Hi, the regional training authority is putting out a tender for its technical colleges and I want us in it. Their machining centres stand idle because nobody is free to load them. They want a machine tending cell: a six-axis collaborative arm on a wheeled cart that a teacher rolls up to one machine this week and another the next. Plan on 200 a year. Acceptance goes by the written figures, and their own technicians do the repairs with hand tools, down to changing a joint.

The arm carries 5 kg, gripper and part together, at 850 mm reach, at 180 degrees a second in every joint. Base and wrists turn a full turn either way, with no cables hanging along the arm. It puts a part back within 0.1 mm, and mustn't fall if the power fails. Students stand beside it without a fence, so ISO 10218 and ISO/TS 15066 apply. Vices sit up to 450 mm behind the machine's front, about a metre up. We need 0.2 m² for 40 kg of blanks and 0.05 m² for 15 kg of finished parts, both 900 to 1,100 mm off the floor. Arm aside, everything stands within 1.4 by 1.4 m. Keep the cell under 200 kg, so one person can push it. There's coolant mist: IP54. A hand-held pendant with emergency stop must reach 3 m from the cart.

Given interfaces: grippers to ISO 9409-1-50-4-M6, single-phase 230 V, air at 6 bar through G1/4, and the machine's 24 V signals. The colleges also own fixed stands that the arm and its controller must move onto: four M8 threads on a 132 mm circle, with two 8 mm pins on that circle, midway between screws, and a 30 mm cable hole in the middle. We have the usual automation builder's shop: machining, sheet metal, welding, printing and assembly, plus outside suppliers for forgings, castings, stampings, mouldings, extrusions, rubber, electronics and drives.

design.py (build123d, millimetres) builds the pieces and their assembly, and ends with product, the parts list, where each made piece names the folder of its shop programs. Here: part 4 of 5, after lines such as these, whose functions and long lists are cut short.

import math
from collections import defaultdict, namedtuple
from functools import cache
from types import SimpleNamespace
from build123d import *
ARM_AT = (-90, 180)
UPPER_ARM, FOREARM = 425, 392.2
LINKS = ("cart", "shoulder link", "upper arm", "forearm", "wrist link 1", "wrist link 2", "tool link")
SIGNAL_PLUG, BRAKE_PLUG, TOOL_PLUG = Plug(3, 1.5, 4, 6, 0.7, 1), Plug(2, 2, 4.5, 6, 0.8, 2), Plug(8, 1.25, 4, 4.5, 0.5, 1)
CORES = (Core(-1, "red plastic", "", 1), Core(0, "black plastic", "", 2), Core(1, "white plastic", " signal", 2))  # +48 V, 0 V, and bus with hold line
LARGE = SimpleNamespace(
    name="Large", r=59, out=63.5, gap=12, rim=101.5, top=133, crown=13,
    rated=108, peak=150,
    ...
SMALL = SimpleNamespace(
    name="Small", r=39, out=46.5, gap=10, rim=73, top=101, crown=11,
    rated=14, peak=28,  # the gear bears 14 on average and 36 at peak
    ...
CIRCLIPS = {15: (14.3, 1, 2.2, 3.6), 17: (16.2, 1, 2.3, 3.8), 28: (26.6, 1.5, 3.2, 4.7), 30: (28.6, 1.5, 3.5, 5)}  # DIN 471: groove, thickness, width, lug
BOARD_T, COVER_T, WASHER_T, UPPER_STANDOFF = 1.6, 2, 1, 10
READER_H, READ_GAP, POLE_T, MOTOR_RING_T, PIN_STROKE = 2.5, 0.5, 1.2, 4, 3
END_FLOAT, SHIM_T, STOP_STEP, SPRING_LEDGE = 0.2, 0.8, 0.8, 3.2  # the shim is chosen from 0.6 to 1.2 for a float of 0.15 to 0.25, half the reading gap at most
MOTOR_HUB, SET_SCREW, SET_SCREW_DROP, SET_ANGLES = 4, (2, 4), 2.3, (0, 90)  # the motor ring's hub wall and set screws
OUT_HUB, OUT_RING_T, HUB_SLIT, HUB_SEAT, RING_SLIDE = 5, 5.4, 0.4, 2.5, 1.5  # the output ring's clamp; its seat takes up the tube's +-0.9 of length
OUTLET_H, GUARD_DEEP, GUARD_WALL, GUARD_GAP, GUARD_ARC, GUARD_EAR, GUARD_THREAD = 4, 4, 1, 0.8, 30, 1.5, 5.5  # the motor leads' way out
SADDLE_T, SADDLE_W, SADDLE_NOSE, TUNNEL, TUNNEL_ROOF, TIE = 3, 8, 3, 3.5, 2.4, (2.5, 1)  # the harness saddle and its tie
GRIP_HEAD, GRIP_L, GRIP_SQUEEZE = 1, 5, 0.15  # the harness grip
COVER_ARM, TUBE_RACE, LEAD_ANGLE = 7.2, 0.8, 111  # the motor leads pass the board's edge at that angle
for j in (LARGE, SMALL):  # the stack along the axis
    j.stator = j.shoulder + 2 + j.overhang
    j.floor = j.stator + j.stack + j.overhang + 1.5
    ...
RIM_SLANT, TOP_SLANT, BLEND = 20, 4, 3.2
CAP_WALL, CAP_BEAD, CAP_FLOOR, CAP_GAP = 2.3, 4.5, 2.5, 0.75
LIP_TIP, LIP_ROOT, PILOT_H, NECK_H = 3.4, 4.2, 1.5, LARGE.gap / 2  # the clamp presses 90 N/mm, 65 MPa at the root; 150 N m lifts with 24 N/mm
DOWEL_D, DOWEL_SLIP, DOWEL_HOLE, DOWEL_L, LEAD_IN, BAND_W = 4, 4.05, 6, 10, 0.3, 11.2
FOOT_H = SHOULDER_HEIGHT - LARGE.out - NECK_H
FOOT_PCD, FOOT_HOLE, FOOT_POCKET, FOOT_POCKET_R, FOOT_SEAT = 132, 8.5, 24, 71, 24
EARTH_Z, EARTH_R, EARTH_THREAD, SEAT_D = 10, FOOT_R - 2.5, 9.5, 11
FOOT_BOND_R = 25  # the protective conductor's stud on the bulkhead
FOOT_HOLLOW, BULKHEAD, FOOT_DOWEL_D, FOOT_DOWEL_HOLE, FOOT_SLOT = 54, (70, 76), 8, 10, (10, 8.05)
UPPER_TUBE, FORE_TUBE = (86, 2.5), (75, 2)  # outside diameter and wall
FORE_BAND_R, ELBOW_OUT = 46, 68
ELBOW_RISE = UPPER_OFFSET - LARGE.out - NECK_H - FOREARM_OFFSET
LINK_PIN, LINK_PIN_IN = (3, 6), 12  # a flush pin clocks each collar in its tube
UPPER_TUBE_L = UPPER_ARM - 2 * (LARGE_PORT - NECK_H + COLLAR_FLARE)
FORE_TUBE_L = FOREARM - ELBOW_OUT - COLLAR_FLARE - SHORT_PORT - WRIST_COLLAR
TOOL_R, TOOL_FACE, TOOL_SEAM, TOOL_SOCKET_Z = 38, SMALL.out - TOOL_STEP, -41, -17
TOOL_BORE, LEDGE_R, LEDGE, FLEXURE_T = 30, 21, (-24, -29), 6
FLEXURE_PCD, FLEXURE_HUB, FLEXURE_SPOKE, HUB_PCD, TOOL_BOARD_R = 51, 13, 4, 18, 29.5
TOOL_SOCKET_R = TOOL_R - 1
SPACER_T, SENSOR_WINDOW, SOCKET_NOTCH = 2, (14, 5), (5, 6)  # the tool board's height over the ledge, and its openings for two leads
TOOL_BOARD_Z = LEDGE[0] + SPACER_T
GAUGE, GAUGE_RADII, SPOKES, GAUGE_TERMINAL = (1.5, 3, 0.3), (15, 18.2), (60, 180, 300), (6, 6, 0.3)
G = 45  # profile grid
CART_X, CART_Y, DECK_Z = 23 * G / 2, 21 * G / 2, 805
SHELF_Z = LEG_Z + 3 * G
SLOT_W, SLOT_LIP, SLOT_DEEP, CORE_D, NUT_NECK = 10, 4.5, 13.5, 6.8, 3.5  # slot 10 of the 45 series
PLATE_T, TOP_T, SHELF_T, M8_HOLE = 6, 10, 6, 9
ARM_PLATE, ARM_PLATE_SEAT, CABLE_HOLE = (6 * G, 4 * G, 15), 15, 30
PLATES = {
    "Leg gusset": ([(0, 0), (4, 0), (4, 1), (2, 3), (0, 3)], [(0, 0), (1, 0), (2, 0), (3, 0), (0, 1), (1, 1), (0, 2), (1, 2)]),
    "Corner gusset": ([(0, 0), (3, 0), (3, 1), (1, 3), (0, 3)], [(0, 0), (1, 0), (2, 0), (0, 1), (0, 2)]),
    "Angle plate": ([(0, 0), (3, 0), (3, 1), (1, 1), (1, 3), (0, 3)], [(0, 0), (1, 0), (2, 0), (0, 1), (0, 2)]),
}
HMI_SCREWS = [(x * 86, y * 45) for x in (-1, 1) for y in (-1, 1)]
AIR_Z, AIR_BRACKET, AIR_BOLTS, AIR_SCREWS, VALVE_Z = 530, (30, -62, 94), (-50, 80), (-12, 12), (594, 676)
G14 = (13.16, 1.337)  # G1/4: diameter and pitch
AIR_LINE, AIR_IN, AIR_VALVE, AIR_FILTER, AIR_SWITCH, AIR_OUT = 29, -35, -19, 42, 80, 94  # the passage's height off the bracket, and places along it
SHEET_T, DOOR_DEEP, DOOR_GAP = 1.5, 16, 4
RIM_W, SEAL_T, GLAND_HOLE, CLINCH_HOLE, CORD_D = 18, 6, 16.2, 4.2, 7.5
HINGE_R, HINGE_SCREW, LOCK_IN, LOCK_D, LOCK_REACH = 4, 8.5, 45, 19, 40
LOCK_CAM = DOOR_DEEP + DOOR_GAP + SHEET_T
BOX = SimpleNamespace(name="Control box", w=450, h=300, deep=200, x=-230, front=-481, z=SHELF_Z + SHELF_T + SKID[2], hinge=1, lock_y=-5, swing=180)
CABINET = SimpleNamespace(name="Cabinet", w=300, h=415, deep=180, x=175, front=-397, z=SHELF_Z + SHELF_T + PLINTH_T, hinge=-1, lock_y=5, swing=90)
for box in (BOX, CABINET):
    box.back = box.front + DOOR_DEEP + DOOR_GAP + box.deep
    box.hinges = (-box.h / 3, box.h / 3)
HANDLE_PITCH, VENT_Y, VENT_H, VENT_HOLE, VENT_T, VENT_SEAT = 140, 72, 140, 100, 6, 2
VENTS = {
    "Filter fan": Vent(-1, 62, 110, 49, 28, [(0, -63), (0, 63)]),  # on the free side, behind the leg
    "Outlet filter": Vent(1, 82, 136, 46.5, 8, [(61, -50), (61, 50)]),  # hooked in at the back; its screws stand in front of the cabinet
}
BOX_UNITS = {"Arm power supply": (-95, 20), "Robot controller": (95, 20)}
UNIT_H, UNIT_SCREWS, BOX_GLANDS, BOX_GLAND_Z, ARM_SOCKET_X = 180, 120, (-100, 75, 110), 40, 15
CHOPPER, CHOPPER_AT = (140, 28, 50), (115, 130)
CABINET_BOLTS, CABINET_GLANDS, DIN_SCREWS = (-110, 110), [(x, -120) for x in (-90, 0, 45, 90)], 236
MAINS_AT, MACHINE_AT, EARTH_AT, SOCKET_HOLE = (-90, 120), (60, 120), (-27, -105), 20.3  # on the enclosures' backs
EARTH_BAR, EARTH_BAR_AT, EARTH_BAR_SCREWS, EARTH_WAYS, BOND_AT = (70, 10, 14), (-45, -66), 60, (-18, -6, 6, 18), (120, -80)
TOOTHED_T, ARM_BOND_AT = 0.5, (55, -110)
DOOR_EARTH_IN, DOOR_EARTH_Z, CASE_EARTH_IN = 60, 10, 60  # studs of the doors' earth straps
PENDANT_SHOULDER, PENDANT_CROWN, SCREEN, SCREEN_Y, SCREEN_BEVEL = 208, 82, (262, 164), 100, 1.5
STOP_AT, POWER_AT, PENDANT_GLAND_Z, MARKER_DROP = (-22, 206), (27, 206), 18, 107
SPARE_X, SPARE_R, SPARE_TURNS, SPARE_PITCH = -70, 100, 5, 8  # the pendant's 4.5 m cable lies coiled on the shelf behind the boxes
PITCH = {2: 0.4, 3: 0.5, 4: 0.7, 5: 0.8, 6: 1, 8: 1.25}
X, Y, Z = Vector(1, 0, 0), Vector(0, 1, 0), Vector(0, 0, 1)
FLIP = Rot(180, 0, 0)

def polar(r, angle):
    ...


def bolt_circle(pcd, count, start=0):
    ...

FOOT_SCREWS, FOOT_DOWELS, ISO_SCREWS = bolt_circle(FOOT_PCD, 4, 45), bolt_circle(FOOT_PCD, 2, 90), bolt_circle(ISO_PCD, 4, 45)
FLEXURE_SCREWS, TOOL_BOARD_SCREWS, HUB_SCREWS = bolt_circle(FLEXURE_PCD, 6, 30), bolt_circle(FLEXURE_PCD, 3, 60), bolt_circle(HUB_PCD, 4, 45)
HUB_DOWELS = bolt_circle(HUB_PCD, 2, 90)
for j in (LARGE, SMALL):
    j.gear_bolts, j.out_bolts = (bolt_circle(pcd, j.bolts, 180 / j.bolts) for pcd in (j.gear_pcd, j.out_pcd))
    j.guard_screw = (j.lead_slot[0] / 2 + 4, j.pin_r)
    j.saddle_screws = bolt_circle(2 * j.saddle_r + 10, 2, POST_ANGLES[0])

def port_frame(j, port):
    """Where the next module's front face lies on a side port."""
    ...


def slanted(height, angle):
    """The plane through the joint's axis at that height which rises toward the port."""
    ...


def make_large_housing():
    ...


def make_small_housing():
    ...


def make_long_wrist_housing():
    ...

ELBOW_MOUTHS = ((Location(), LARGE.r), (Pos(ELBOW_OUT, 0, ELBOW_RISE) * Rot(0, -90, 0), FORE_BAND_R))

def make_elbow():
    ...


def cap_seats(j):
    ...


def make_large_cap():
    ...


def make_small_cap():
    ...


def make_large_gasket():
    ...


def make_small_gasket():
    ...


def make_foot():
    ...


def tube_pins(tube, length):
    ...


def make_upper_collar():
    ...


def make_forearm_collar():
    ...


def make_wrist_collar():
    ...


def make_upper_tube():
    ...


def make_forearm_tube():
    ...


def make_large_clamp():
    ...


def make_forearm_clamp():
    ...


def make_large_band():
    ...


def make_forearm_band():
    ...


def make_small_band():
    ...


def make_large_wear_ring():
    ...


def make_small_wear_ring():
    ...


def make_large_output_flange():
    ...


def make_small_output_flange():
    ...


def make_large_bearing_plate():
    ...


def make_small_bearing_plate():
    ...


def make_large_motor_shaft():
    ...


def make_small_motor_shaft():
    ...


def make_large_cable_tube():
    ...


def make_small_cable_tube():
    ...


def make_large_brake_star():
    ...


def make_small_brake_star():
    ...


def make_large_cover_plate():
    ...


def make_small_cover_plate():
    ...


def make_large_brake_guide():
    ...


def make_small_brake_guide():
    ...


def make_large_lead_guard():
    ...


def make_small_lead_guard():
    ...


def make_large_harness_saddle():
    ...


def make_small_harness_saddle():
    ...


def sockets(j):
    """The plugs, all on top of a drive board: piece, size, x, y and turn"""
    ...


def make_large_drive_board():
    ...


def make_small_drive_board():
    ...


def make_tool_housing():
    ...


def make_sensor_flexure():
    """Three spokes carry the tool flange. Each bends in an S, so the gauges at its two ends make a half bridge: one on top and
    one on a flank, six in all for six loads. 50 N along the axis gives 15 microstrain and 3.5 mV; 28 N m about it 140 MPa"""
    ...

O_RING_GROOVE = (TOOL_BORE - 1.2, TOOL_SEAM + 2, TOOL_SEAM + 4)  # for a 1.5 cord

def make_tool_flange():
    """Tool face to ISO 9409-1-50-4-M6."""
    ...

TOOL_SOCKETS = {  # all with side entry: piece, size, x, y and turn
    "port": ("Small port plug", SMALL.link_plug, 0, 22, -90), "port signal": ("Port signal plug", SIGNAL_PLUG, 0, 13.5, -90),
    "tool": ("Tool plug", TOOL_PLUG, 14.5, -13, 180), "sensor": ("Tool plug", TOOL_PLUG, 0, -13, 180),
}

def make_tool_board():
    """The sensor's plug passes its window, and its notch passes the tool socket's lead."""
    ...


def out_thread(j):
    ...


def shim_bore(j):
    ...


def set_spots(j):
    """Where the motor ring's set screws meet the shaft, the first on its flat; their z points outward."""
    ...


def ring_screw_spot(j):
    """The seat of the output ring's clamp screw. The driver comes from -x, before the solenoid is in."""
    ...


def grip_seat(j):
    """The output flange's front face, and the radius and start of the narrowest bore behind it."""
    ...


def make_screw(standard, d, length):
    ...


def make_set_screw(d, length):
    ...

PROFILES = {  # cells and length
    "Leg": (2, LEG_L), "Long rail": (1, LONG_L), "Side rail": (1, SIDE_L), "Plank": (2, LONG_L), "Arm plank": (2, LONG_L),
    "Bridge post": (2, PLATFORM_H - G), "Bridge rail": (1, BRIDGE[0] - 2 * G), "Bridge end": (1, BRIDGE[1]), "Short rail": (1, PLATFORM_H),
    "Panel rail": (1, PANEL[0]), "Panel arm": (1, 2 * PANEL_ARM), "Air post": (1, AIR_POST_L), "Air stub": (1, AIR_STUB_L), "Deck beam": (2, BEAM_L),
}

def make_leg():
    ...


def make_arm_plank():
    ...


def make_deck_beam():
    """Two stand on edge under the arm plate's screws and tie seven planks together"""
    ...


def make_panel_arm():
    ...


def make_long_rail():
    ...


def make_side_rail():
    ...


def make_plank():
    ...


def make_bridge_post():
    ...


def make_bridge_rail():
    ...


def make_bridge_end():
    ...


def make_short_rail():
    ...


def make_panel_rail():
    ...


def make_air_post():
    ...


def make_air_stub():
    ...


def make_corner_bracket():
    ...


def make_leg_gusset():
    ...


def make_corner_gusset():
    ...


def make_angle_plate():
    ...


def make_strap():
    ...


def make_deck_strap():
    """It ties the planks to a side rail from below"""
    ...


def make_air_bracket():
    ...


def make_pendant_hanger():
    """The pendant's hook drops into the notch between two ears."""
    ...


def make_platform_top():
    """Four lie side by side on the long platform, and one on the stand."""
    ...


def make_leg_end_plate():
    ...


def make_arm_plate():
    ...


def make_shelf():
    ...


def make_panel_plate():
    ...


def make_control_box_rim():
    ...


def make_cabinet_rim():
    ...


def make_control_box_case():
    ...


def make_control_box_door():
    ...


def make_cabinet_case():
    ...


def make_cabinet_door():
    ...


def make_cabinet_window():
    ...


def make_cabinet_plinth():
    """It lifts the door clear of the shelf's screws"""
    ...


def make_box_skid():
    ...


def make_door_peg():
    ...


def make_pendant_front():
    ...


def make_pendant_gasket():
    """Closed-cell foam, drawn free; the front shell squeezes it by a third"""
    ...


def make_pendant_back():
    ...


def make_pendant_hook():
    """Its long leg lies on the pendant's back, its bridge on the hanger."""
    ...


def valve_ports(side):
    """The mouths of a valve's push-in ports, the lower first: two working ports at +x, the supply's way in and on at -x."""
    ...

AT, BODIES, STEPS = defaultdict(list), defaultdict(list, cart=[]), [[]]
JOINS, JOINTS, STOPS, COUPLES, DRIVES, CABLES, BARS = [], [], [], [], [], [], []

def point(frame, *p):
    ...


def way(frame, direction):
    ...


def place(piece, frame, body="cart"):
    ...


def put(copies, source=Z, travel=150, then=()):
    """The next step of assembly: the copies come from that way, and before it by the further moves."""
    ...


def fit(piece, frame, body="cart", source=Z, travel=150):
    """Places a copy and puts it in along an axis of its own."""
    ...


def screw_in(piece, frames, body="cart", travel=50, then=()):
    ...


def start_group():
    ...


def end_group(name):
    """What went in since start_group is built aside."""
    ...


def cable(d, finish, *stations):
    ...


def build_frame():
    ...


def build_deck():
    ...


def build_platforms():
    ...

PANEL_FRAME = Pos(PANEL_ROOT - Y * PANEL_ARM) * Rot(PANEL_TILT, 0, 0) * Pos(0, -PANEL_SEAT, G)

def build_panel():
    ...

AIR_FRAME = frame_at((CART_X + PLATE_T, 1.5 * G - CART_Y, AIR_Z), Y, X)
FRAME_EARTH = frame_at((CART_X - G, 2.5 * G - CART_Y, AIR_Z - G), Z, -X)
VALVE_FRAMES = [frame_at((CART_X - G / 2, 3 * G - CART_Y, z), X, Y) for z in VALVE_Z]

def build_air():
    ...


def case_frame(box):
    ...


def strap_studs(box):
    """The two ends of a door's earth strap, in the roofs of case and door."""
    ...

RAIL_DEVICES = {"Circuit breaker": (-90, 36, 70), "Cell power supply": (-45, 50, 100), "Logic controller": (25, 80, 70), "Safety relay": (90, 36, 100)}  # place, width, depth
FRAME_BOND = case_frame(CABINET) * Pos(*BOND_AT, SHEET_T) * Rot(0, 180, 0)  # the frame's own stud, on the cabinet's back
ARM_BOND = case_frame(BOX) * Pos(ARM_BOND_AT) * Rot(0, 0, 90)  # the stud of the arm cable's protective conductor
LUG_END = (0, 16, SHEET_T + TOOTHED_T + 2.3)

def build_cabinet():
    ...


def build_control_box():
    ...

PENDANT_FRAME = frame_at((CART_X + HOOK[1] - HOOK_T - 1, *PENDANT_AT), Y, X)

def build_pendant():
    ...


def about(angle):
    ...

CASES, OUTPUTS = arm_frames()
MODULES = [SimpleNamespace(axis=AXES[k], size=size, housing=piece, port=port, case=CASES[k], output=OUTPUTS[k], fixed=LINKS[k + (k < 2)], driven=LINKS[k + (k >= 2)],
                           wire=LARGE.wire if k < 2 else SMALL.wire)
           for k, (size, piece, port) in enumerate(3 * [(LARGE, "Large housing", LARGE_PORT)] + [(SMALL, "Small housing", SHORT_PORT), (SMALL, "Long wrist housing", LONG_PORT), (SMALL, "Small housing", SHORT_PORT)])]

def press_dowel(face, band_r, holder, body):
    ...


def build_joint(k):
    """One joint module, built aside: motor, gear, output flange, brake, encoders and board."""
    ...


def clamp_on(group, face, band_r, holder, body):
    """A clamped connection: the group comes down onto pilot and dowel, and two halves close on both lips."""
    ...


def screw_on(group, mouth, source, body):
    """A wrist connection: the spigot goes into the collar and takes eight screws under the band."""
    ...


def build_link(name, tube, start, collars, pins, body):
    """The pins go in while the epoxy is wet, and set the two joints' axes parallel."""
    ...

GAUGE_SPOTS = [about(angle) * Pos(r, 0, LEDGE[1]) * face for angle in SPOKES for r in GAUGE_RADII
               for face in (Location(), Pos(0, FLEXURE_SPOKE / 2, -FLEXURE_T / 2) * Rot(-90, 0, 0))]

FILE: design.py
def build_tool_mount():
    frame, body, back = OUTPUTS[5], LINKS[6], LEDGE[1] - FLEXURE_T
    start_group()
    fit("Tool housing", frame, body)
    start_group()
    flexure = fit("Sensor flexure", frame * Pos(0, 0, back), body)
    JOINS.extend([put(place("Strain gauge", frame * spot, body), way(frame * spot, Z), 2, [way(frame, Z) * 30]), flexure, "glue"] for spot in GAUGE_SPOTS)
    JOINS.append([fit("Gauge terminal", frame * Pos(0, 0, LEDGE[1]), body), flexure, "glue"])  # gauges and plugged lead are soldered to it in the open
    put(end_group("force sensor"), way(frame, -Z))
    screw_in("Flexure screw", [frame * Pos(x, y, back) * FLIP for x, y in FLEXURE_SCREWS], body)
    start_group()
    flange = fit("Tool flange", frame, body)
    JOINS.extend([pin, flange, "press"] for pin in screw_in("Joint dowel", [frame * Pos(x, y, back - DOWEL_L / 2) for x, y in HUB_DOWELS], body))
    fit("Tool O-ring", frame * Pos(0, 0, sum(O_RING_GROOVE[1:]) / 2), body)
    put(end_group("tool flange"), way(frame, -Z))
    screw_in("Hub screw", [frame * Pos(x, y, LEDGE[1]) for x, y in HUB_SCREWS], body)
    fit("Tool socket", frame * Pos(TOOL_SOCKET_R, 0, TOOL_SOCKET_Z) * Rot(0, 90, 0), body)  # its plug, 5.4 over the corners, goes ahead through the thread
    start_group()
    board = fit("Tool board", frame * Pos(0, 0, TOOL_BOARD_Z), body)
    JOINS.extend([fit(piece, frame * Pos(x, y, TOOL_BOARD_Z + BOARD_T) * about(turn), body), board, "solder"] for piece, _, x, y, turn in TOOL_SOCKETS.values())
    JOINS.extend([fit("Board spacer", frame * Pos(x, y, LEDGE[0]), body, -Z), board, "glue"] for x, y in TOOL_BOARD_SCREWS)
    put(end_group("tool board"), way(frame, Z))
    screw_in("Board screw", [frame * Pos(x, y, TOOL_BOARD_Z + BOARD_T) for x, y in TOOL_BOARD_SCREWS], body)
    return end_group("tool mount")


FOOT_FRAME = Pos(*ARM_AT, DECK_Z + ARM_PLATE[2])
FOOT_BOND = FOOT_FRAME * Pos(FOOT_BOND_R, 0, BULKHEAD[1]) * about(30)
ELBOW_FRAME = OUTPUTS[2] * Pos(0, 0, -NECK_H) * FLIP
PORTS = [m.case * port_frame(m.size, m.port) for m in MODULES]


def build_arm():
    JOINS.extend([pin, "Arm plate-1", "press"] for pin in screw_in("Foot dowel", [FOOT_FRAME * Pos(x, y, -12) for x, y in FOOT_DOWELS]))
    JOINS.append([fit("Deck bush", FOOT_FRAME), "Arm plate-1", "press"])
    start_group()
    foot = fit("Foot", FOOT_FRAME)
    fit("Base connector", FOOT_FRAME * Pos(0, 0, BULKHEAD[0]), source=-Z)
    fit("Earth screw", FOOT_FRAME * Pos(EARTH_R, 0, EARTH_Z) * Rot(0, 90, 0))
    for piece, z in (("Toothed washer", 0), ("Ring terminal", TOOTHED_T), ("Unit screw", TOOTHED_T + 1)):
        fit(piece, FOOT_BOND * Pos(0, 0, z))
    press_dowel(FOOT_FRAME * Pos(0, 0, FOOT_H), LARGE.r, foot, LINKS[0])
    put(end_group("foot"))  # with its cable on; the free plug drops through the deck bush
    screw_in("Foot screw", [FOOT_FRAME * Pos(x, y, FOOT_SEAT) for x, y in FOOT_SCREWS], travel=120)
    faces = [port * Pos(0, 0, -NECK_H) for port in PORTS[:3]]
    clamp_on(build_joint(0), FOOT_FRAME * Pos(0, 0, FOOT_H), LARGE.r, foot, LINKS[0])
    clamp_on(build_joint(1), faces[0], LARGE.r, "Large housing-1", LINKS[1])
    upper, collars = build_link("upper link", "Upper tube", faces[1], [("Upper collar", face) for face in faces[1:]], tube_pins(UPPER_TUBE, UPPER_TUBE_L), LINKS[2])
    clamp_on(upper, faces[1], LARGE.r, "Large housing-2", LINKS[2])
    clamp_on(build_joint(2), faces[2] * FLIP, LARGE.r, collars[1], LINKS[2])
    start_group()
    elbow = fit("Elbow", ELBOW_FRAME, LINKS[3])
    for mouth, band_r in ELBOW_MOUTHS:
        press_dowel(ELBOW_FRAME * mouth * FLIP, band_r, elbow, LINKS[3])
    clamp_on(end_group("elbow piece"), ELBOW_FRAME, LARGE.r, "Large output flange-3", LINKS[3])
    start = ELBOW_FRAME * ELBOW_MOUTHS[1][0] * FLIP
    fore, _ = build_link("forearm link", "Forearm tube", start, [("Forearm collar", start), ("Wrist collar", PORTS[3] * about(180))], tube_pins(FORE_TUBE, FORE_TUBE_L), LINKS[3])
    clamp_on(fore, start, FORE_BAND_R, "Elbow-1", LINKS[3])
    for k in (3, 4, 5):
        screw_on(build_joint(k), PORTS[k], -Z, LINKS[k])
    screw_on(build_tool_mount(), OUTPUTS[5], -Z, LINKS[6])
    for m in MODULES:
        j = m.size
        STEPS[-1].append({"put": [m.tie], "in_place": "tied"})
        put(place(j.name + " gasket", m.case * slanted(j.rim, RIM_SLANT).location * Pos(0.5, 0), m.fixed), way(m.case, Z), 60)
        fit(j.name + " cap", m.case, m.fixed, travel=60)
        screw_in("Cap screw", [m.case * Pos(x, y, z + CAP_FLOOR) for x, y, z in cap_seats(j)], m.fixed)


# ---------------------------------------------------------------- wiring
def backward(stations):
    return [(body, frame, p, -d) for body, frame, p, d in stations[::-1]]


def pole_of(board, socket, core):
    """Where a link wire's pole lies on a board, and the size of its plug. Pole 1 of every power plug is +48 V."""
    _, plug, x, y, turn = board[socket + core.plug]
    return point(Pos(x, y) * about(turn), (core.pole - (plug.poles + 1) / 2) * plug.pitch, 0), plug


def arch(start, end, bend):
    """Stations up from one point, across, and down to another at the same height."""
    run = (end - start).normalized()
    return [(start, Z), (start + (run + Z) * bend, run), (end + (Z - run) * bend, run), (end, -Z)]


def through_shaft(m, core):
    """From the plugs on the board, over the saddle and down the cable tube to the grip. The wires twist between tie and grip only."""
    j, x, (pin, plug) = m.size, core.lane * (m.wire + 0.2), pole_of(sockets(m.size), "shaft", core)
    high, bend, (front, _, start) = j.cover + COVER_T + j.saddle + m.wire / 2, 3.7 * j.wire, grip_seat(j)
    stations = [(pin + Z * (j.board + BOARD_T + plug.height), Z), ((x, -j.saddle_r - TUNNEL, high), Y), ((x, -bend, high), Y), ((x, 0, high - bend), -Z), ((x, 0, j.board), -Z)]
    return [(m.fixed, m.case, p, d) for p, d in stations] + [(m.driven, m.output, (0, x, z), -Z) for z in (start + GRIP_L, front)]


def through_port(m, core):
    """From the plugs on the board, over its flat beside the cap's lug, down beside the motor and out along the side port's axis."""
    j, y, pin = m.size, core.lane * (m.size.wire + 0.2), pole_of(sockets(m.size), "port", core)[0].Y
    x, bend, z = j.board_flat - 0.5, 3.7 * j.wire, j.board + BOARD_T + 3.5
    stations = [((x - 1, pin, z), X), ((x, pin, z), X), ((x + bend, pin, z - bend), -Z), ((x + bend, y, j.out + bend), -Z), ((x + 2 * bend, y, j.out), X)]
    return [(m.fixed, m.case, p, d) for p, d in stations]


def motor_lead(m, lane):
    """From the winding through the guard and the board's notch, and down into the plug on top."""
    j, x = m.size, lane * (m.size.lead + 0.1)
    _, plug, _, y, _ = sockets(j)["motor"]
    notch, top = polar(j.lead_r + x, LEAD_ANGLE), j.board + BOARD_T + plug.height
    start, end = Vector(*notch, top), Vector(x, y, top)
    stations = [((x, y, j.floor - 1.5 + OUTLET_H), Z), ((x, y, j.rear + 0.5), Z), ((*notch, j.board), Z), *arch(start, end, 0.48 * (end - start).length)]
    return [(m.fixed, m.case, p, d) for p, d in stations]


def to_tool_board(core):
    """A service loop from wrist 3's grip, flat over the tool board, to the plugs."""
    pin, plug = pole_of(TOOL_SOCKETS, "port", core)
    x, y, z = -3.8 * SMALL.wire, core.lane * (SMALL.wire + 0.2), TOOL_BOARD_Z + BOARD_T + 3.5
    r = (pin.Y - y) / 2
    loop = [(Vector(x, y + r, z) - Y.rotate(Axis.Z, -angle) * r, -X.rotate(Axis.Z, -angle)) for angle in range(0, 181, 45)]
    return [(LINKS[6], OUTPUTS[5], p, d) for p, d in [*loop, ((pin.X - plug.width / 2, pin.Y, z), X)]]


def wire_tool():
    """Each gauge's twin lead runs between the hub screws to the terminal. From there, and from the tool socket, one lead of eight cores goes to its plug."""
    lead = lambda d, finish, *stations: cable(d, finish, *[(LINKS[6], OUTPUTS[5], p, run) for p, run in stations])
    pads, entry, bend = LEDGE[1] + GAUGE_TERMINAL[2], TOOL_BOARD_Z + BOARD_T + 3, 6
    for k, spot in enumerate(GAUGE_SPOTS):
        tab, gap = point(spot, 0, 0, GAUGE[2] + 0.25), about(90 * round(SPOKES[k // 4] / 90))
        lane, high = 0.6 * (k % 4 - 1.5), pads + 2
        mouth = point(gap, FLEXURE_HUB - 3, lane, high)
        over = Vector(tab.X, tab.Y, high)
        run = (point(gap, FLEXURE_HUB - 0.5, lane, high) - over).normalized()
        lead(0.5, "white plastic", (tab, Z), *[(over - Z * 2, Z)] * (tab.Z < LEDGE[1]), (over + run * 2, run), (mouth, way(gap, -X)), (point(gap, 2.5, lane, pads + 0.25), way(gap, -X)))
    (x, y), (_, row) = ((x, y + TOOL_PLUG.width / 2) for _, _, x, y, _ in (TOOL_SOCKETS["tool"], TOOL_SOCKETS["sensor"]))
    lead(1.6, "grey plastic", ((0, 0, pads), Z), ((0, 0, entry - bend), Z), ((0, -bend, entry), -Y), ((0, row, entry), -Y))
    lead(2.8, "black plastic", ((TOOL_BORE, 0, TOOL_SOCKET_Z), -X), ((x - y, 0, TOOL_SOCKET_Z), -X), ((x, y, entry), -Y))


def wire_arm():
    base, shoulder, elbow, wrist1, wrist2, wrist3 = MODULES
    heavy, light = LARGE.wire, SMALL.wire
    for core in CORES:
        wide, narrow = core.lane * (heavy + 0.2), core.lane * (light + 0.2)
        cable(heavy, core.finish, *through_shaft(base, core), ("cart", FOOT_FRAME, (0, wide, BULKHEAD[0] + 8), -Z))
        cable(heavy, core.finish, *through_port(base, core), *backward(through_shaft(shoulder, core)))
        # Shoulder and elbow face each other, so the bundle makes half a turn in the upper tube.
        twist = [(LINKS[2], shoulder.case * Pos(UPPER_ARM * k / 4, 0, LARGE.out) * Rot(45 * k, 0, 0), (0, wide, 0), X) for k in (1, 2, 3)]
        cable(heavy, core.finish, *through_port(shoulder, core), *twist, *backward(through_port(elbow, core)))
        bend = [(LINKS[3], ELBOW_FRAME, (0, -narrow, ELBOW_RISE - 40), Z), (LINKS[3], ELBOW_FRAME, (40, -narrow, ELBOW_RISE), X)]
        cable(light, core.finish, *through_shaft(elbow, core), *bend, *backward(through_port(wrist1, core)))
        for inner, outer in ((wrist1, wrist2), (wrist2, wrist3)):
            cable(light, core.finish, *through_shaft(inner, core), *backward(through_port(outer, core)))
        cable(light, core.finish, *through_shaft(wrist3, core), *to_tool_board(core))
    pole = Vector(-6, 0, BULKHEAD[0] + 8)  # the protective conductor, from the foot's connector to its stud
    cable(2.5, "green plastic", ("cart", FOOT_FRAME, pole, Z), ("cart", FOOT_FRAME, pole + Vector(-3, 9, 9.5), (Y * 3 - X).normalized()),
          ("cart", FOOT_FRAME, pole + Vector(8, 23, 5), X), ("cart", FOOT_BOND * Pos(0, 0, -SHEET_T), LUG_END, -Y))
    for m in MODULES:
        j = m.size
        for lane, finish in ((-1, "blue plastic"), (0, "green plastic"), (1, "yellow plastic")):  # motor phases
            cable(j.lead, finish, *motor_lead(m, lane))
        for lane, finish in ((-1, "red plastic"), (1, "black plastic")):  # brake coil
            x, z = lane - j.pin_r, j.board + BOARD_T + 3
            cable(1, finish, (m.fixed, m.case, (x, j.solenoid_d / 2 - 0.1, z), Y), (m.fixed, m.case, (x, sockets(j)["brake"][3] - 2.2, z), Y))


def rounded_runs(*corners, bend):
    """Places and directions along straight runs, rounded at each corner."""
    corners = [Vector(c) for c in corners]
    runs = [(b - a).normalized() for a, b in zip(corners, corners[1:])]
    stations = [(corners[0], runs[0])]
    for corner, before, after in zip(corners[1:], runs, runs[1:]):
        stations += [(corner - before * bend, before), (corner + after * bend, after)]
    return [*stations, (corners[-1], runs[-1])]


def cord(d, finish, *corners, bend=32, body="cart"):
    """A cable on the cart."""
    cable(d, finish, *[(body, Location(), p, run) for p, run in rounded_runs(*corners, bend=bend)])


def wire_cart():
    lying, under = SHELF_Z + SHELF_T + 4.5, DECK_Z - G - 12
    mains, pendant, link = (point(case_frame(BOX), x, 20 - UNIT_H / 2, BOX_GLAND_Z) for x in BOX_GLANDS)
    arm = point(case_frame(BOX), ARM_SOCKET_X, -BOX.h / 2 - 46, BOX_GLAND_Z)
    foot, plug = point(FOOT_FRAME, 0, 0, BULKHEAD[0] - 46), point(PENDANT_FRAME, 0, SCREEN_Y - 50, PENDANT_GLAND_Z)
    cord(CORD_D, "black rubber", arm, (arm.X, arm.Y, lying), (arm.X, foot.Y, lying), (foot.X, foot.Y, lying), foot)
    spare = [(Vector(SPARE_X, plug.Y + SPARE_R, lying + SPARE_PITCH * turn / 360) + polar(SPARE_R, turn - 90), Vector(polar(1, turn)))
             for turn in range(0, 360 * SPARE_TURNS + 1, 45)]
    from_box = rounded_runs(pendant, (pendant.X, pendant.Y, lying), (pendant.X, plug.Y, lying), spare[0][0], bend=26)
    to_pendant = rounded_runs(spare[-1][0], spare[-1][0] + X * 60, (SPARE_X + 2 * SPARE_R, plug.Y, lying), (440, plug.Y, lying), (plug.X, plug.Y, lying + 110),
                              point(PENDANT_FRAME, 0, 26 - MARKER_DROP, PENDANT_GLAND_Z), plug - Z * 30, plug + Vector(16, 0, 22), bend=26)
    cable(CORD_D, "black rubber", *[("cart", Location(), p, run) for p, run in from_box + spare[1:-1] + to_pendant])
    inlet, panel, valves, safety = (point(case_frame(CABINET), *at) for at in CABINET_GLANDS)
    entry = lambda grip, out=60: [grip + Vector(0, -40, 75), grip - Y * 40, grip + Y * out]
    cord(CORD_D, "black rubber", *entry(inlet, 55), (mains.X, inlet.Y + 55, 320), (mains.X, mains.Y, 320), mains)
    cord(CORD_D, "black rubber", *entry(safety, 90), (link.X, safety.Y + 90, 305), (link.X, link.Y, 305), link)
    screen, gap = point(PANEL_FRAME, 0, -20, SHELF_T - 34), 2 * G - CART_Y
    cord(CORD_D, "black rubber", *entry(panel), (panel.X, panel.Y + 60, under - 30), (screen.X, gap, under - 30), (screen.X, gap, 880), (screen.X, screen.Y + screen.Z - 880, 880), screen)
    coils = [point(frame, -18, -4, 80) for frame in VALVE_FRAMES]
    cord(CORD_D, "black rubber", *entry(valves), (valves.X, valves.Y + 60, coils[0].Z), (340, valves.Y + 60, coils[0].Z), coils[0] - X * 70, coils[0])
    cord(4, "black rubber", coils[0] + Z * 12, coils[0] + Vector(-25, 0, 12), coils[1] - X * 25, coils[1], bend=18)
    switch, junction = point(AIR_FRAME, AIR_SWITCH + 14, 20, AIR_LINE - 8), point(VALVE_FRAMES[0], 0, 26, 90)
    cord(4, "black rubber", switch, (switch.X, junction.Y, switch.Z), (junction.X, junction.Y, switch.Z), junction, bend=15)
    outlet = point(AIR_FRAME, AIR_OUT, 0, AIR_LINE)
    feed, onward, second, _ = ((frame * port).position for frame in VALVE_FRAMES for port in valve_ports(-1))
    cord(6, "black plastic", outlet, (outlet.X, feed.Y, outlet.Z), (feed.X - 30, feed.Y, outlet.Z), feed - X * 30, feed, bend=19)  # air hoses
    cord(6, "black plastic", onward, onward - X * 34, second - X * 34, second, bend=24)
    stud, lug = point(FRAME_BOND, LUG_END), point(FRAME_EARTH, 0, 20, 4.3)
    cord(3.5, "green plastic", stud, (stud.X, stud.Y, lug.Z), (400, stud.Y, lug.Z), (lug.X, stud.Y - 60, lug.Z), lug, bend=16)


def leads(frame, colours, *corners, d=2.5, apart=X, body="cart"):
    """Single wires side by side, inside an enclosure."""
    for lane, colour in enumerate(colours.split()):
        cord(d, colour + " plastic", *[point(frame, Vector(p) + apart * lane * (d + 0.5)) for p in corners], bend=4 * d, body=body)


def wire_enclosures():
    cabinet, box, lug = case_frame(CABINET), case_frame(BOX), point(Pos(EARTH_AT), LUG_END)
    breaker, supply, logic, relay = (x for x, _, _ in RAIL_DEVICES.values())
    leads(cabinet, "brown blue", (breaker - 3, MAINS_AT[1], 16), (breaker - 3, MAINS_AT[1], 40), (breaker - 3, 45, 40))
    *onward, incoming, bond = (Vector(EARTH_BAR_AT[0] + x, EARTH_BAR_AT[1] - EARTH_BAR[1] / 2, lug.Z) for x in EARTH_WAYS)
    loop = lambda end, z: [(end.X, end.Y - 12, z), end - Y * 12, end]
    leads(cabinet, "green", (breaker + 4, MAINS_AT[1], 16), (breaker + 4, MAINS_AT[1], 60), (-17.5, MAINS_AT[1], 60), (-17.5, -57, 60), *loop(incoming, 60))
    for x, end in zip((breaker + 6, supply - 6), onward):  # earth of the control box's cord, and of the cell power supply
        leads(cabinet, "green", (x, -45, 40), *loop(end, 40))
    leads(cabinet, "green", bond, lug)
    for x, z in ((logic + 32, 50), (relay - 8, 70)):  # the machine's signals, and its two stop channels
        start = MACHINE_AT[0] + math.copysign(4, x - MACHINE_AT[0])
        leads(cabinet, "white", (start, MACHINE_AT[1], 16), (start, MACHINE_AT[1], z + 3), (x, 85, z + 3), (x, 45, z + 3), d=4)
    for colours, start, end, z in (("brown blue", breaker + 10, supply - 12, 25), ("red black", supply + 15, logic - 20, 25), ("red black", logic + 25, relay - 8, 25), ("white", logic + 10, relay + 8, 45)):
        leads(cabinet, colours, (start, 45, z), (start, 70, z), (end, 70, z), (end, 45, z), apart=Z)
    (power, y), (control, _) = BOX_UNITS.values()
    low, top = y - UNIT_H / 2, y + UNIT_H / 2
    leads(box, "green", (lug.X, low, lug.Z), lug)
    leads(box, "red black white", (ARM_SOCKET_X - 3, low, BOX_GLAND_Z), (ARM_SOCKET_X - 3, 8 - BOX.h / 2, BOX_GLAND_Z))
    arm_lug, pole_z = point(box.inverse() * ARM_BOND, LUG_END), BOX_GLAND_Z - 6
    leads(box, "green", arm_lug, (ARM_SOCKET_X, arm_lug.Y, arm_lug.Z), (ARM_SOCKET_X, arm_lug.Y, pole_z), (ARM_SOCKET_X, 8 - BOX.h / 2, pole_z))
    chopper = Vector(CHOPPER_AT[0] - CHOPPER[0] / 2, CHOPPER_AT[1], 15)
    leads(box, "red black", chopper, chopper - X * 14, (chopper.X - 14, top, chopper.Z), apart=Z)
    leads(box, "red black orange white yellow", (power + 50, top, 40), (power + 50, top + 22, 40), (control - 60, top + 22, 40), (control - 60, top, 40), apart=Z)
    fan = VENTS["Filter fan"]
    leads(box, "red black", (power - 80, VENT_Y, fan.z), (fan.deep - BOX.w / 2, VENT_Y, fan.z), d=1.5, apart=Z)
    for enclosure in (BOX, CABINET):  # each door's earth strap hangs in a loop
        (stud, door_stud), case, side, roof = strap_studs(enclosure), case_frame(enclosure), enclosure.hinge, enclosure.h / 2
        x, z, barrel = side * (enclosure.w / 2 - DOOR_EARTH_IN), enclosure.deep, LUG_END
        loop = [((x, roof - 25, z - 25), -Y), ((x, roof - 85, z - 25), -Y), ((x - 20 * side, roof - 110, z - 10), (Z - X * side).normalized())]
        door = enclosure.name.lower() + " door"
        cable(3, "green plastic", ("cart", stud, barrel, Y), *[("cart", case, p, run) for p, run in loop], (door, door_stud, (0, 36, 25), -Z), (door, door_stud, barrel, -Y))
    for (x, y), r, z, colours in ((STOP_AT, 10.5, 41.5, "yellow yellow red red"), (POWER_AT, 8, 41.5, "white black")):
        leads(PENDANT_FRAME, colours, (x - 2, y - r + 0.5, z), (x - 2, SCREEN_Y + SCREEN[1] / 2 + 5.5, z), d=1, body="pendant")

def lay_out():
    for build in (build_frame, build_deck, build_cabinet, build_control_box, build_air, build_platforms, build_arm, build_panel, build_pendant, wire_arm, wire_tool, wire_cart, wire_enclosures):
        build()


# ================================================================ list of pieces
BLUE, GREY, CAP_BLUE, BRIGHT = "#2f5f96 anodised", "#9a9b9f paint", "#62b0e6 plastic", "aluminium"
AL, CAST, HARD_AL = "aluminium 6061-T6", "aluminium A356", "aluminium 7075-T6"  # the castings are sized for use as cast: they yield at 85 MPa
MADE = [  # material, finish, pieces
    (CAST, GREY, ["Large housing", "Small housing", "Long wrist housing", "Elbow"]),
    ("PC-ABS", CAP_BLUE, ["Large cap", "Small cap"]),
    ("rubber NBR", "black rubber", ["Large band", "Forearm band", "Small band"]),  # 40 Shore A
    ("foam", "black rubber", ["Large gasket", "Small gasket", "Pendant gasket"]),  # closed-cell nitrile
    ("PTFE", "#55585c plastic", ["Large wear ring", "Small wear ring"]),
    (AL, BRIGHT, ["Foot", "Upper tube", "Forearm tube", "Upper collar", "Forearm collar", "Wrist collar", "Tool housing", "Tool flange", "Door peg",
                  "Large bearing plate", "Small bearing plate", "Large cable tube", "Small cable tube"]),
    ("PA12", "#2a2a2c plastic", ["Large lead guard", "Small lead guard", "Large harness saddle", "Small harness saddle"]),
    (HARD_AL, BRIGHT, ["Large clamp", "Forearm clamp", "Large output flange", "Small output flange", "Sensor flexure", "Large brake guide", "Small brake guide"]),
    ("alloy steel 42CrMo4", "steel", ["Large motor shaft", "Small motor shaft"]),
    ("spring steel", "blackened steel", ["Large brake star", "Small brake star"]),
    ("aluminium 5052-H32", BRIGHT, ["Large cover plate", "Small cover plate"]),
    ("FR4", "green", ["Large drive board", "Small drive board", "Tool board"]),
    ("aluminium 6063-T6", BLUE, [*PROFILES, "Corner bracket"]),
    (AL, BLUE, [*PLATES, "Strap", "Deck strap", "Air bracket", "Platform top", "Leg end plate", "Arm plate", "Pendant hanger"]),
    ("ABS", "#1c1c1e plastic", ["Shelf", "Panel plate", "Cabinet plinth"]),
    ("steel DC01", "#a6a8c0 paint", ["Control box case", "Control box rim"]),
    ("steel DC01", "#626277 paint", ["Control box door", "Box skid"]),
    ("steel DC01", "#3c3c42 paint", ["Cabinet case", "Cabinet rim", "Cabinet door", "Pendant hook"]),
    ("PC", "#16161c plastic", ["Cabinet window"]),
    ("PC-ABS", CAP_BLUE, ["Pendant front"]),
    ("PC-ABS", "#3a3d48 plastic", ["Pendant back"]),
]
SCREWS = {  # those of the arm, the hinges and the castors come precoated with threadlocker
    "Frame screw": ("ISO7380", 8, 16), "Long frame screw": ("ISO7380", 8, 20), "Cabinet screw": ("ISO7380", 8, 25), "Top screw": ("ISO10642", 8, 20), "End plate screw": ("ISO10642", 8, 30),
    "Castor screw": ("ISO4762", 6, 18), "Sheet screw": ("ISO7380", 3, 10), "Frame earth screw": ("ISO7380", 8, 12),
    "Air unit screw": ("ISO10642", 5, 16), "Unit screw": ("ISO7380", 4, 10), "Peg screw": ("ISO7380", 4, 8),
    "Handle screw": ("ISO7380", 6, 12), "Foot screw": ("ISO4762", 8, 35), "Earth screw": ("ISO7380", 5, 8), "Clamp screw": ("ISO4762", 5, 16),
    "Wrist screw": ("ISO10642", 3, 10), "Flexure screw": ("ISO10642", 3, 10), "Hub screw": ("ISO7380", 4, 12), "Plate screw": ("ISO7380", 3, 6), "Cap screw": ("ISO7380", 3, 10),
    "Board screw": ("ISO7380", 3, 8), "Beam screw": ("ISO4762", 8, 40), "Ring clamp screw": ("ISO4762", 2, 8), "Ring set screw": ("ISO4026", *SET_SCREW),
    **{f"{j.name} {use} screw": ("ISO4762", j.bolt, length) for j in (LARGE, SMALL) for use, length in (("gear", j.gear_screw), ("flange", j.out_screw))},
}


def bought(name, material, finish, grams, **more):
    return {"bought": name, "material": material, "finish": finish, "grams": grams, **more}


def threads(d, places, z0, z1, pitch=None, male=False):
    return [{"male": male, "d": d, "pitch": pitch or PITCH[d], "from": [x, y, z0], "to": [x, y, z1]} for x, y in places]


def centre_thread(d, z0, z1, pitch=None, male=False):
    return threads(d, [(0, 0)], z0, z1, pitch, male)


def thread_along(frame, d, z0, z1):
    return {"male": False, "d": d, "pitch": PITCH[d], "from": point(frame, 0, 0, z0), "to": point(frame, 0, 0, z1)}


def standoff_entry(length):
    return bought(f"male-female hexagon standoff M3 x {length} + 6, 5.5 across flats, brass", "brass", "brass", round(0.2226 * length, 2),
                  threads=centre_thread(3, -0.75, -6, male=True) + centre_thread(3, length, length - 6))


def plug_entry(plug, entry, grams):
    return bought(f"keyed board connector with plug, {plug.poles} poles, {entry}, pitch {plug.pitch}, {plug.amps} A", "PA6", "white plastic", grams)


def joint_units(j, gear, motor, grams):
    """The bought pieces of one size of joint."""
    ball, thin = ("thin section ball bearing {} x {} x {}, shielded".format(*size) for size in (j.bearing, j.tube_bearing))
    steel = "bearing steel"
    brake = f"tubular pull solenoid {j.solenoid_d}, 12 V 2 W, stroke {PIN_STROKE}, with return spring and brake pin"
    entries = {
        "flexspline": (gear, "alloy steel", "bright steel"), "circular spline": (gear, "cast iron", "grey steel"), "wave generator": (gear, steel, "bright steel"),
        "roller inner ring": (gear, steel, "ground steel"), "roller outer ring": (gear, steel, "ground steel"),
        "stator": (motor, "laminated silicon steel", "steel"), "end winding": (motor, "copper, potted", "copper"), "rotor": (motor, "steel ring with neodymium magnets", "nickel"),
        "bearing outer ring": (ball, steel, "ground steel"), "bearing inner ring": (ball, steel, "ground steel"),
        "brake solenoid": (brake, "steel", "zinc steel"), "brake pin": (brake, "steel", "bright steel"),
        "motor encoder ring": (f"magnetic pole ring {2 * j.ring_r:g} on a set screw hub, bore {j.bearing[0]}", "aluminium", "black"),
        "output encoder ring": (f"magnetic pole ring {2 * j.ring_r:g}, absolute track, on a slit clamping hub, bore {j.tube_bearing[0]}", "aluminium", "black"),
        "tube bearing outer ring": (thin, steel, "ground steel"), "tube bearing inner ring": (thin, steel, "ground steel"),
    }
    units = {piece: bought(*entry, mass) for (piece, entry), mass in zip(entries.items(), grams)}
    units["roller inner ring"]["threads"] = threads(j.bolt, j.out_bolts, j.spline[1], out_thread(j))
    units["brake solenoid"]["threads"] = centre_thread(3, j.cover, j.cover - 6.5)
    units["motor encoder ring"]["threads"] = [thread_along(spot, 2, 0, MOTOR_HUB) for spot in set_spots(j)]
    units["output encoder ring"]["threads"] = [thread_along(ring_screw_spot(j), 2, -HUB_SEAT - HUB_SLIT, -9)]
    units["lead outlet"] = bought(motor, "epoxy", "black plastic", 0.7 if j is LARGE else 0.3)
    units["bearing shim"] = bought(f"bearing shim ring {shim_bore(j):g} x {j.bearing[1]} x {SHIM_T}, graded in steps of 0.1", "spring steel", "bright steel", 3.1 if j is LARGE else 1.2)
    scale = 3 if j is LARGE else 1
    for piece, size in (("nose seal", j.nose_seal), ("plate seal", j.plate_seal), ("output seal", j.output_seal)):
        units[piece] = bought("rotary shaft seal {} x {} x {}, nbr".format(*size), "rubber NBR", "black rubber", round(size[1] / 14, 1))
    for piece, d in (("nose circlip", j.nose), ("brake circlip", j.bearing[0])):
        units[piece] = bought(f"shaft circlip DIN 471 {d} x {CIRCLIPS[d][1]}", "spring steel", "blackened steel", 0.9 * scale, flexible=True)
    for piece, d, size in (("preload spring", j.bearing[1] - 2, j.preload), ("brake spring", 2 * j.star[0] - 2, j.clutch)):
        name = f"wave spring washer {d:g} x {size.thickness}, two turns crest to crest, free height {size.free}, {size.newtons} N at {size.fitted}"
        units[piece] = bought(name, "spring steel", "bright steel", round(0.046 * (d - size.width) * size.width * size.thickness, 1), flexible=True)
    units["friction washer"] = bought(f"friction washer {j.bearing[0]} x {2 * j.star[0] - 1:g} x {WASHER_T}, D-bore", "sintered bronze", "bronze", 1.5 * scale)
    units["support washer"] = bought(f"shim ring DIN 988 {j.bearing[0]} x {2 * math.floor(j.star[0])} x {WASHER_T}", "spring steel", "bright steel", round(1.75 * scale, 1))
    for piece, plug, entry in (("link plug", j.link_plug, "upright"), ("port plug", j.link_plug, "side entry"), ("motor plug", j.motor_plug, "upright")):
        units[piece] = plug_entry(plug, entry, 1.5 * scale)
    units["standoff"] = standoff_entry(j.standoff)
    return {f"{j.name} {piece}": entry for piece, entry in units.items()}


def list_pieces():
    castor, hmi, stop = "levelling swivel castor with total brake, 80 x 28 nylon, 250 kg", "touch panel 7 inch, 24 V 8 W", "emergency stop button 22 mm, two NC contacts, latching"
    air, hinge, lock = "air preparation unit G1/4, 10 bar: shut-off valve, filter regulator, pressure switch, push-in outlet 6", "enclosure hinge 40, screw-on", "quarter-turn cam lock 19 with detent"
    unit_threads = threads(4, [(0, -UNIT_SCREWS / 2), (0, UNIT_SCREWS / 2)], 0, 10)
    return {
        **{name: {"folder": name.lower().replace(" ", "_"), "material": material, "finish": finish} for material, finish, names in MADE for name in names},
        **{name: {"bought": "{} M{}x{}".format(*size), "finish": "zinc steel" if name == "Long frame screw" else "blackened steel"} for name, size in SCREWS.items()},
        **joint_units(LARGE, "strain wave reducer with crossed roller bearing, hat type 25, 101 to 1, 108 N m average, 157 N m peak, 284 N m momentary",
                      "frameless torque motor 85 x 16, bore 51, 1.7 N m, 48 V, 3100 rpm winding", (130, 175, 145, 370, 440, 230, 84, 141, 15, 10, 22, 6, 8, 9, 4.6, 1.3)),
        **joint_units(SMALL, "high-torque strain wave reducer with crossed roller bearing, hat type 14, 101 to 1, 14 N m average, 36 N m peak, 70 N m momentary",
                      "frameless torque motor 50 x 8, bore 26, 0.25 N m, 48 V", (42, 45, 32, 125, 150, 40, 22, 33, 5, 3, 9, 2, 3, 4, 1.2, 0.7)),
        "Upper standoff": standoff_entry(UPPER_STANDOFF),
        "Encoder reader": bought("magnetic encoder read head, absolute 18 bit, 3.3 V, surface mount", "PBT-GF30", "black plastic", 0.4),
        "Brake plug": plug_entry(BRAKE_PLUG, "side entry", 0.4), "Signal plug": plug_entry(SIGNAL_PLUG, "upright", 0.3), "Port signal plug": plug_entry(SIGNAL_PLUG, "side entry", 0.3),
        "Base connector": bought("circular bulkhead connector M20 with plug, 5 poles and earth, 20 A", "brass", "nickel", 75, threads=centre_thread(20, 0, 8, 1.5, True)),
        "Tool socket": bought("circular connector M8, 8 poles, panel mount, with plugged lead", "brass", "nickel", 5, threads=centre_thread(8, 0, -7, 1, True)),
        "Strain gauge": bought("semiconductor strain gauge 1000 ohm, gauge factor 140, backed, with solder tabs", "polyimide", "copper", 0.002),
        "Gauge terminal": bought("bondable solder terminal for strain gauges, 8 pads", "polyimide", "copper", 0.03), "Tool plug": plug_entry(TOOL_PLUG, "side entry", 0.4),
        **{f"{weight} harness tie": bought("cable tie 2.5 x 100, nylon, 80 N", "PA6", "black plastic", 0.2, flexible=True) for weight in ("Heavy", "Light")},
        **{f"{j.name} {weight} wire grip": bought(f"slit multi-hole grommet for a {2 * grip_seat(j)[1]:g} bore, 3 x {wire}", "rubber NBR", "black rubber", grams)
           for j, weight, wire, grams in ((LARGE, "heavy", LARGE.wire, 2.7), (LARGE, "light", SMALL.wire, 2.8), (SMALL, "light", SMALL.wire, 0.5))},
        "Link pin": {"bought": "ISO2338 {}x{}".format(*LINK_PIN)},
        "Board spacer": bought(f"self-adhesive spacer 3.2 x 6 x {SPACER_T}", "PA6", "white plastic", 0.05),
        "Toothed washer": bought("toothed earthing washer 4.3 x 8 x 0.5", "spring steel", "zinc steel", 0.14),
        "Earth bar": bought("earth terminal bar, 4 ways, 6 mm2", "brass", "brass", 75, threads=threads(4, bolt_circle(EARTH_BAR_SCREWS, 2), 0, 10)),
        "Brake chopper": bought("shunt regulator for a 48 V drive bus, with 4 ohm braking resistor", "aluminium", "aluminium", 300, threads=threads(4, bolt_circle(UNIT_SCREWS, 2), 0, 10)),
        "Tool O-ring": bought("O-ring 57 x 1.5", "rubber NBR", "black rubber", 0.4),
        "Joint dowel": {"bought": "ISO2338 4x10"}, "Foot dowel": {"bought": "ISO2338 8x20"}, "Skid nut": {"bought": "ISO7040 M8"},
        "Wide washer": bought("large washer ISO 7093 M8, 8.4 x 24 x 2", "mild steel", "zinc steel", 6),
        "Slot nut": bought("T-slot nut for profile, slot 10, M8, roll-in, self-holding, steel", "mild steel", "zinc steel", 14, threads=centre_thread(8, NUT_NECK, -6)),
        "Castor plate": bought(castor, "steel", "black paint", 480), "Castor fork": bought(castor, "aluminium", "#b4b8c4 paint", 560),
        "Castor wheel": bought(castor, "PA6", "#d8d6d0 plastic", 130), "Castor pad": bought(castor, "steel", "black rubber", 70), "Castor lever": bought(castor, "steel", "#4a5560 paint", 30),
        "Bumper": bought("docking bumper 90 x 26 with steel core", "PA6", "#26222a plastic", 220),
        "Touch panel": bought(hmi, "ABS", "#121212 plastic", 520, threads=threads(4, HMI_SCREWS, 0, 5.5)), "Touch panel glass": bought(hmi, "glass", "#12266e plastic", 35),
        "Air unit": bought(air, "aluminium", "#ecebe6 paint", 620, threads=[
            *threads(5, [(0, y) for y in AIR_SCREWS], 0, 12), {"male": False, "d": G14[0], "pitch": G14[1], "from": [AIR_IN, 0, AIR_LINE], "to": [AIR_IN + 10, 0, AIR_LINE]}]),
        "Air knob": bought(air, "ABS", "#b23a3c plastic", 25), "Air inlet": bought(air, "brass", "brass", 20, threads=centre_thread(G14[0], 0, -8, G14[1], True)),
        "Solenoid valve": bought("solenoid valve 5/2 with silencers, push-in ports 6, supply looped through, 24 V 2 W, 8 bar", "aluminium", "#ecebe6 paint", 380),
        "Air plug": bought("blanking plug for push-in ports 6", "PA6", "white plastic", 0.6),
        "Hinge pin leaf": bought(hinge, "steel", "#626277 paint", 10), "Hinge door leaf": bought(hinge, "steel", "#626277 paint", 8),
        "Lock barrel": bought(lock, "zinc", "black paint", 45, threads=centre_thread(LOCK_D, 0, LOCK_CAM - 0.1, 1, True)), "Lock cam": bought(lock, "steel", "blackened steel", 28),
        "Lock nut": bought("panel nut M19 x 1", "brass", "nickel", 6, threads=centre_thread(LOCK_D, 0, 4, 1)),
        **{box.name + " seal": bought(f"foam door seal frame {box.w} x {box.h}, self-adhesive", "foam", "black rubber", 8) for box in (BOX, CABINET)},
        "Box handle": bought("bow handle 140 with M6 inserts", "PA6-GF30", "black plastic", 90, threads=threads(6, bolt_circle(HANDLE_PITCH, 2), 0, 13)),
        "Filter fan": bought("filter fan 24 V 3 W", "ABS", "#9496ac plastic", 220), "Outlet filter": bought("louvred outlet filter 140", "ABS", "#9496ac plastic", 90),
        "Cable gland": bought("sealed cord grip with dome nut, thread M16 x 1.5, for cords of 5 to 10", "PA6", "black plastic", 6, threads=centre_thread(16, 0, -7, 1.5, True)),
        "Gland nut": bought("locknut M16 x 1.5, nylon", "PA6", "black plastic", 1.2, threads=centre_thread(16, 0, 5, 1.5)),
        "Deck bush": bought("slit sleeve grommet for a 30 mm hole, bore 26", "rubber NBR", "black rubber", 16),
        "Machine socket": bought("circular signal connector, 16 poles, 24 V, panel mount M20", "PA6", "black plastic", 16, threads=centre_thread(20, 0, -16, 1.5, True)),
        "Frame terminal": bought("crimped earth lug for M8, 2.5 mm2", "copper", "tin", 2),
        "Contact washer": bought("toothed earthing washer 8.4 x 24 x 2, for anodised faces", "spring steel", "zinc steel", 6),
        "Arm power supply": bought("enclosed power supply 100-240 V to 48 V 12.5 A and 24 V 4 A, fused, with 400 J capacitor buffer for both outputs and mains-fail signal", "aluminium", "aluminium", 2400, threads=unit_threads),
        "Robot controller": bought("robot controller with two-channel safety board, timed drive contactors and hold relays, 24 V 40 W", "steel", "zinc steel", 1900, threads=unit_threads),
        "Mains inlet": bought("mains inlet 230 V 16 A, two poles and earth, panel mount M20", "PA6", "blue plastic", 16, threads=centre_thread(20, 0, -16, 1.5, True)),
        "Inlet nut": bought("panel nut M20 x 1.5", "PA6", "black plastic", 1.5, threads=centre_thread(20, 0, 5, 1.5)),
        "Ring terminal": bought("crimped earth lug for M4, 2.5 mm2", "copper", "tin", 1), "Earth nut": {"bought": "ISO10511 M4"},
        "Cable marker": bought("cable marker sleeve 7.5 x 28", "PVC", "#b8bcc0 plastic", 2),
        "DIN rail": bought("DIN rail 35 x 7.5 x 252", "steel", "zinc steel", 85),
        "Circuit breaker": bought("circuit breaker with isolating switch, 2 poles, 230 V 10 A", "PA6", "white plastic", 220),
        "Cell power supply": bought("rail power supply 230 V to 24 V 5 A", "aluminium", "aluminium", 520),
        "Logic controller": bought("logic controller 24 V 5 W, 16 inputs, 16 outputs", "ABS", "grey plastic", 320),
        "Safety relay": bought("safety relay 24 V 2 W, two channels", "PA6", "yellow plastic", 240),
        "Pendant screen": bought("touch display 12 inch with controller, 24 V 10 W", "glass", "#e4e4ee plastic", 780),
        "Stop body": bought(stop, "PA6", "#d8c020 plastic", 35, threads=centre_thread(22, 0, -14, 1, True)), "Stop button": bought(stop, "PA6", "#c01018 plastic", 10),
        "Stop nut": bought("panel nut M22 x 1", "PA6", "black plastic", 2, threads=centre_thread(22, 0, 4, 1)),
        "Power button": bought("piezo push button 16 mm, lit, 24 V", "stainless steel 304", "steel", 16, threads=centre_thread(16, 0, -24, 1, True)),
        "Power button nut": bought("panel nut M16 x 1", "brass", "nickel", 3, threads=centre_thread(16, 0, 3, 1)),
        "Sheet nut": {"bought": "ISO10511 M3"}, "Clinch nut": {"bought": "CLINCH M3"}, "Shell screw": {"bought": "TAPPING 2.9x13"},
    }


if __name__ == "__main__":
    lay_out()
    copies = lambda name, piece: [frame * piece for frame in AT[name]]
    assembly = Compound(children=[
        *copies("Large housing", make_large_housing()),  # Large housing
        *copies("Small housing", make_small_housing()),  # Small housing
        *copies("Long wrist housing", make_long_wrist_housing()),  # Long wrist housing
        *copies("Elbow", make_elbow()),  # Elbow
        *copies("Large cap", make_large_cap()),  # Large cap
        *copies("Small cap", make_small_cap()),  # Small cap
        *copies("Large gasket", make_large_gasket()),  # Large gasket
        *copies("Small gasket", make_small_gasket()),  # Small gasket
        *copies("Large band", make_large_band()),  # Large band
        *copies("Forearm band", make_forearm_band()),  # Forearm band
        *copies("Small band", make_small_band()),  # Small band
        *copies("Large wear ring", make_large_wear_ring()),  # Large wear ring
        *copies("Small wear ring", make_small_wear_ring()),  # Small wear ring
        *copies("Foot", make_foot()),  # Foot
        *copies("Upper tube", make_upper_tube()),  # Upper tube
        *copies("Forearm tube", make_forearm_tube()),  # Forearm tube
        *copies("Upper collar", make_upper_collar()),  # Upper collar
        *copies("Forearm collar", make_forearm_collar()),  # Forearm collar
        *copies("Wrist collar", make_wrist_collar()),  # Wrist collar
        *copies("Tool housing", make_tool_housing()),  # Tool housing
        *copies("Tool flange", make_tool_flange()),  # Tool flange
        *copies("Door peg", make_door_peg()),  # Door peg
        *copies("Large bearing plate", make_large_bearing_plate()),  # Large bearing plate
        *copies("Small bearing plate", make_small_bearing_plate()),  # Small bearing plate
        *copies("Large cable tube", make_large_cable_tube()),  # Large cable tube
        *copies("Small cable tube", make_small_cable_tube()),  # Small cable tube
        *copies("Large clamp", make_large_clamp()),  # Large clamp
        *copies("Forearm clamp", make_forearm_clamp()),  # Forearm clamp
        *copies("Large output flange", make_large_output_flange()),  # Large output flange
        *copies("Small output flange", make_small_output_flange()),  # Small output flange
        *copies("Sensor flexure", make_sensor_flexure()),  # Sensor flexure
        *copies("Large motor shaft", make_large_motor_shaft()),  # Large motor shaft
        *copies("Small motor shaft", make_small_motor_shaft()),  # Small motor shaft
        *copies("Large brake star", make_large_brake_star()),  # Large brake star
        *copies("Small brake star", make_small_brake_star()),  # Small brake star
        *copies("Large cover plate", make_large_cover_plate()),  # Large cover plate
        *copies("Small cover plate", make_small_cover_plate()),  # Small cover plate
        *copies("Large brake guide", make_large_brake_guide()),  # Large brake guide
        *copies("Small brake guide", make_small_brake_guide()),  # Small brake guide
        *copies("Large lead guard", make_large_lead_guard()),  # Large lead guard
        *copies("Small lead guard", make_small_lead_guard()),  # Small lead guard
        *copies("Large harness saddle", make_large_harness_saddle()),  # Large harness saddle
        *copies("Small harness saddle", make_small_harness_saddle()),  # Small harness saddle
        *copies("Large drive board", make_large_drive_board()),  # Large drive board
        *copies("Small drive board", make_small_drive_board()),  # Small drive board
        *copies("Tool board", make_tool_board()),  # Tool board
        *copies("Leg", make_leg()),  # Leg
        *copies("Long rail", make_long_rail()),  # Long rail
        *copies("Side rail", make_side_rail()),  # Side rail
        *copies("Plank", make_plank()),  # Plank
        *copies("Arm plank", make_arm_plank()),  # Arm plank
        *copies("Bridge post", make_bridge_post()),  # Bridge post
        *copies("Bridge rail", make_bridge_rail()),  # Bridge rail
        *copies("Bridge end", make_bridge_end()),  # Bridge end
        *copies("Short rail", make_short_rail()),  # Short rail
        *copies("Panel rail", make_panel_rail()),  # Panel rail
        *copies("Panel arm", make_panel_arm()),  # Panel arm
        *copies("Air post", make_air_post()),  # Air post
        *copies("Air stub", make_air_stub()),  # Air stub
        *copies("Deck beam", make_deck_beam()),  # Deck beam
        *copies("Corner bracket", make_corner_bracket()),  # Corner bracket
        *copies("Leg gusset", make_leg_gusset()),  # Leg gusset
        *copies("Corner gusset", make_corner_gusset()),  # Corner gusset
        *copies("Angle plate", make_angle_plate()),  # Angle plate
        *copies("Strap", make_strap()),  # Strap
        *copies("Deck strap", make_deck_strap()),  # Deck strap
        *copies("Air bracket", make_air_bracket()),  # Air bracket
        *copies("Platform top", make_platform_top()),  # Platform top
        *copies("Leg end plate", make_leg_end_plate()),  # Leg end plate
        *copies("Arm plate", make_arm_plate()),  # Arm plate
        *copies("Pendant hanger", make_pendant_hanger()),  # Pendant hanger
        *copies("Shelf", make_shelf()),  # Shelf
        *copies("Panel plate", make_panel_plate()),  # Panel plate
        *copies("Cabinet plinth", make_cabinet_plinth()),  # Cabinet plinth
        *copies("Control box case", make_control_box_case()),  # Control box case
        *copies("Control box rim", make_control_box_rim()),  # Control box rim
        *copies("Control box door", make_control_box_door()),  # Control box door
        *copies("Box skid", make_box_skid()),  # Box skid
        *copies("Cabinet case", make_cabinet_case()),  # Cabinet case
        *copies("Cabinet rim", make_cabinet_rim()),  # Cabinet rim
        *copies("Cabinet door", make_cabinet_door()),  # Cabinet door
        *copies("Pendant hook", make_pendant_hook()),  # Pendant hook
        *copies("Cabinet window", make_cabinet_window()),  # Cabinet window
        *copies("Pendant front", make_pendant_front()),  # Pendant front
        *copies("Pendant back", make_pendant_back()),  # Pendant back
        *copies("Pendant gasket", make_pendant_gasket()),  # Pendant gasket
        *copies("Frame screw", make_screw(*SCREWS["Frame screw"])),  # Frame screw
        *copies("Long frame screw", make_screw(*SCREWS["Long frame screw"])),  # Long frame screw
        *copies("Cabinet screw", make_screw(*SCREWS["Cabinet screw"])),  # Cabinet screw
        *copies("Top screw", make_screw(*SCREWS["Top screw"])),  # Top screw
        *copies("End plate screw", make_screw(*SCREWS["End plate screw"])),  # End plate screw
        *copies("Castor screw", make_screw(*SCREWS["Castor screw"])),  # Castor screw
        *copies("Sheet screw", make_screw(*SCREWS["Sheet screw"])),  # Sheet screw
        *copies("Frame earth screw", make_screw(*SCREWS["Frame earth screw"])),  # Frame earth screw
        *copies("Air unit screw", make_screw(*SCREWS["Air unit screw"])),  # Air unit screw
        *copies("Unit screw", make_screw(*SCREWS["Unit screw"])),  # Unit screw
        *copies("Peg screw", make_screw(*SCREWS["Peg screw"])),  # Peg screw
        *copies("Handle screw", make_screw(*SCREWS["Handle screw"])),  # Handle screw
        *copies("Foot screw", make_screw(*SCREWS["Foot screw"])),  # Foot screw
        *copies("Earth screw", make_screw(*SCREWS["Earth screw"])),  # Earth screw
        *copies("Clamp screw", make_screw(*SCREWS["Clamp screw"])),  # Clamp screw
        *copies("Wrist screw", make_screw(*SCREWS["Wrist screw"])),  # Wrist screw
        *copies("Flexure screw", make_screw(*SCREWS["Flexure screw"])),  # Flexure screw
        *copies("Hub screw", make_screw(*SCREWS["Hub screw"])),  # Hub screw
        *copies("Plate screw", make_screw(*SCREWS["Plate screw"])),  # Plate screw
        *copies("Cap screw", make_screw(*SCREWS["Cap screw"])),  # Cap screw
        *copies("Board screw", make_screw(*SCREWS["Board screw"])),  # Board screw
        *copies("Beam screw", make_screw(*SCREWS["Beam screw"])),  # Beam screw
        *copies("Ring clamp screw", make_screw(*SCREWS["Ring clamp screw"])),  # Ring clamp screw
        *copies("Ring set screw", make_set_screw(*SET_SCREW)),  # Ring set screw
        *copies("Large gear screw", make_screw(*SCREWS["Large gear screw"])),  # Large gear screw
        *copies("Large flange screw", make_screw(*SCREWS["Large flange screw"])),  # Large flange screw
        *copies("Small gear screw", make_screw(*SCREWS["Small gear screw"])),  # Small gear screw
        *copies("Small flange screw", make_screw(*SCREWS["Small flange screw"])),  # Small flange screw
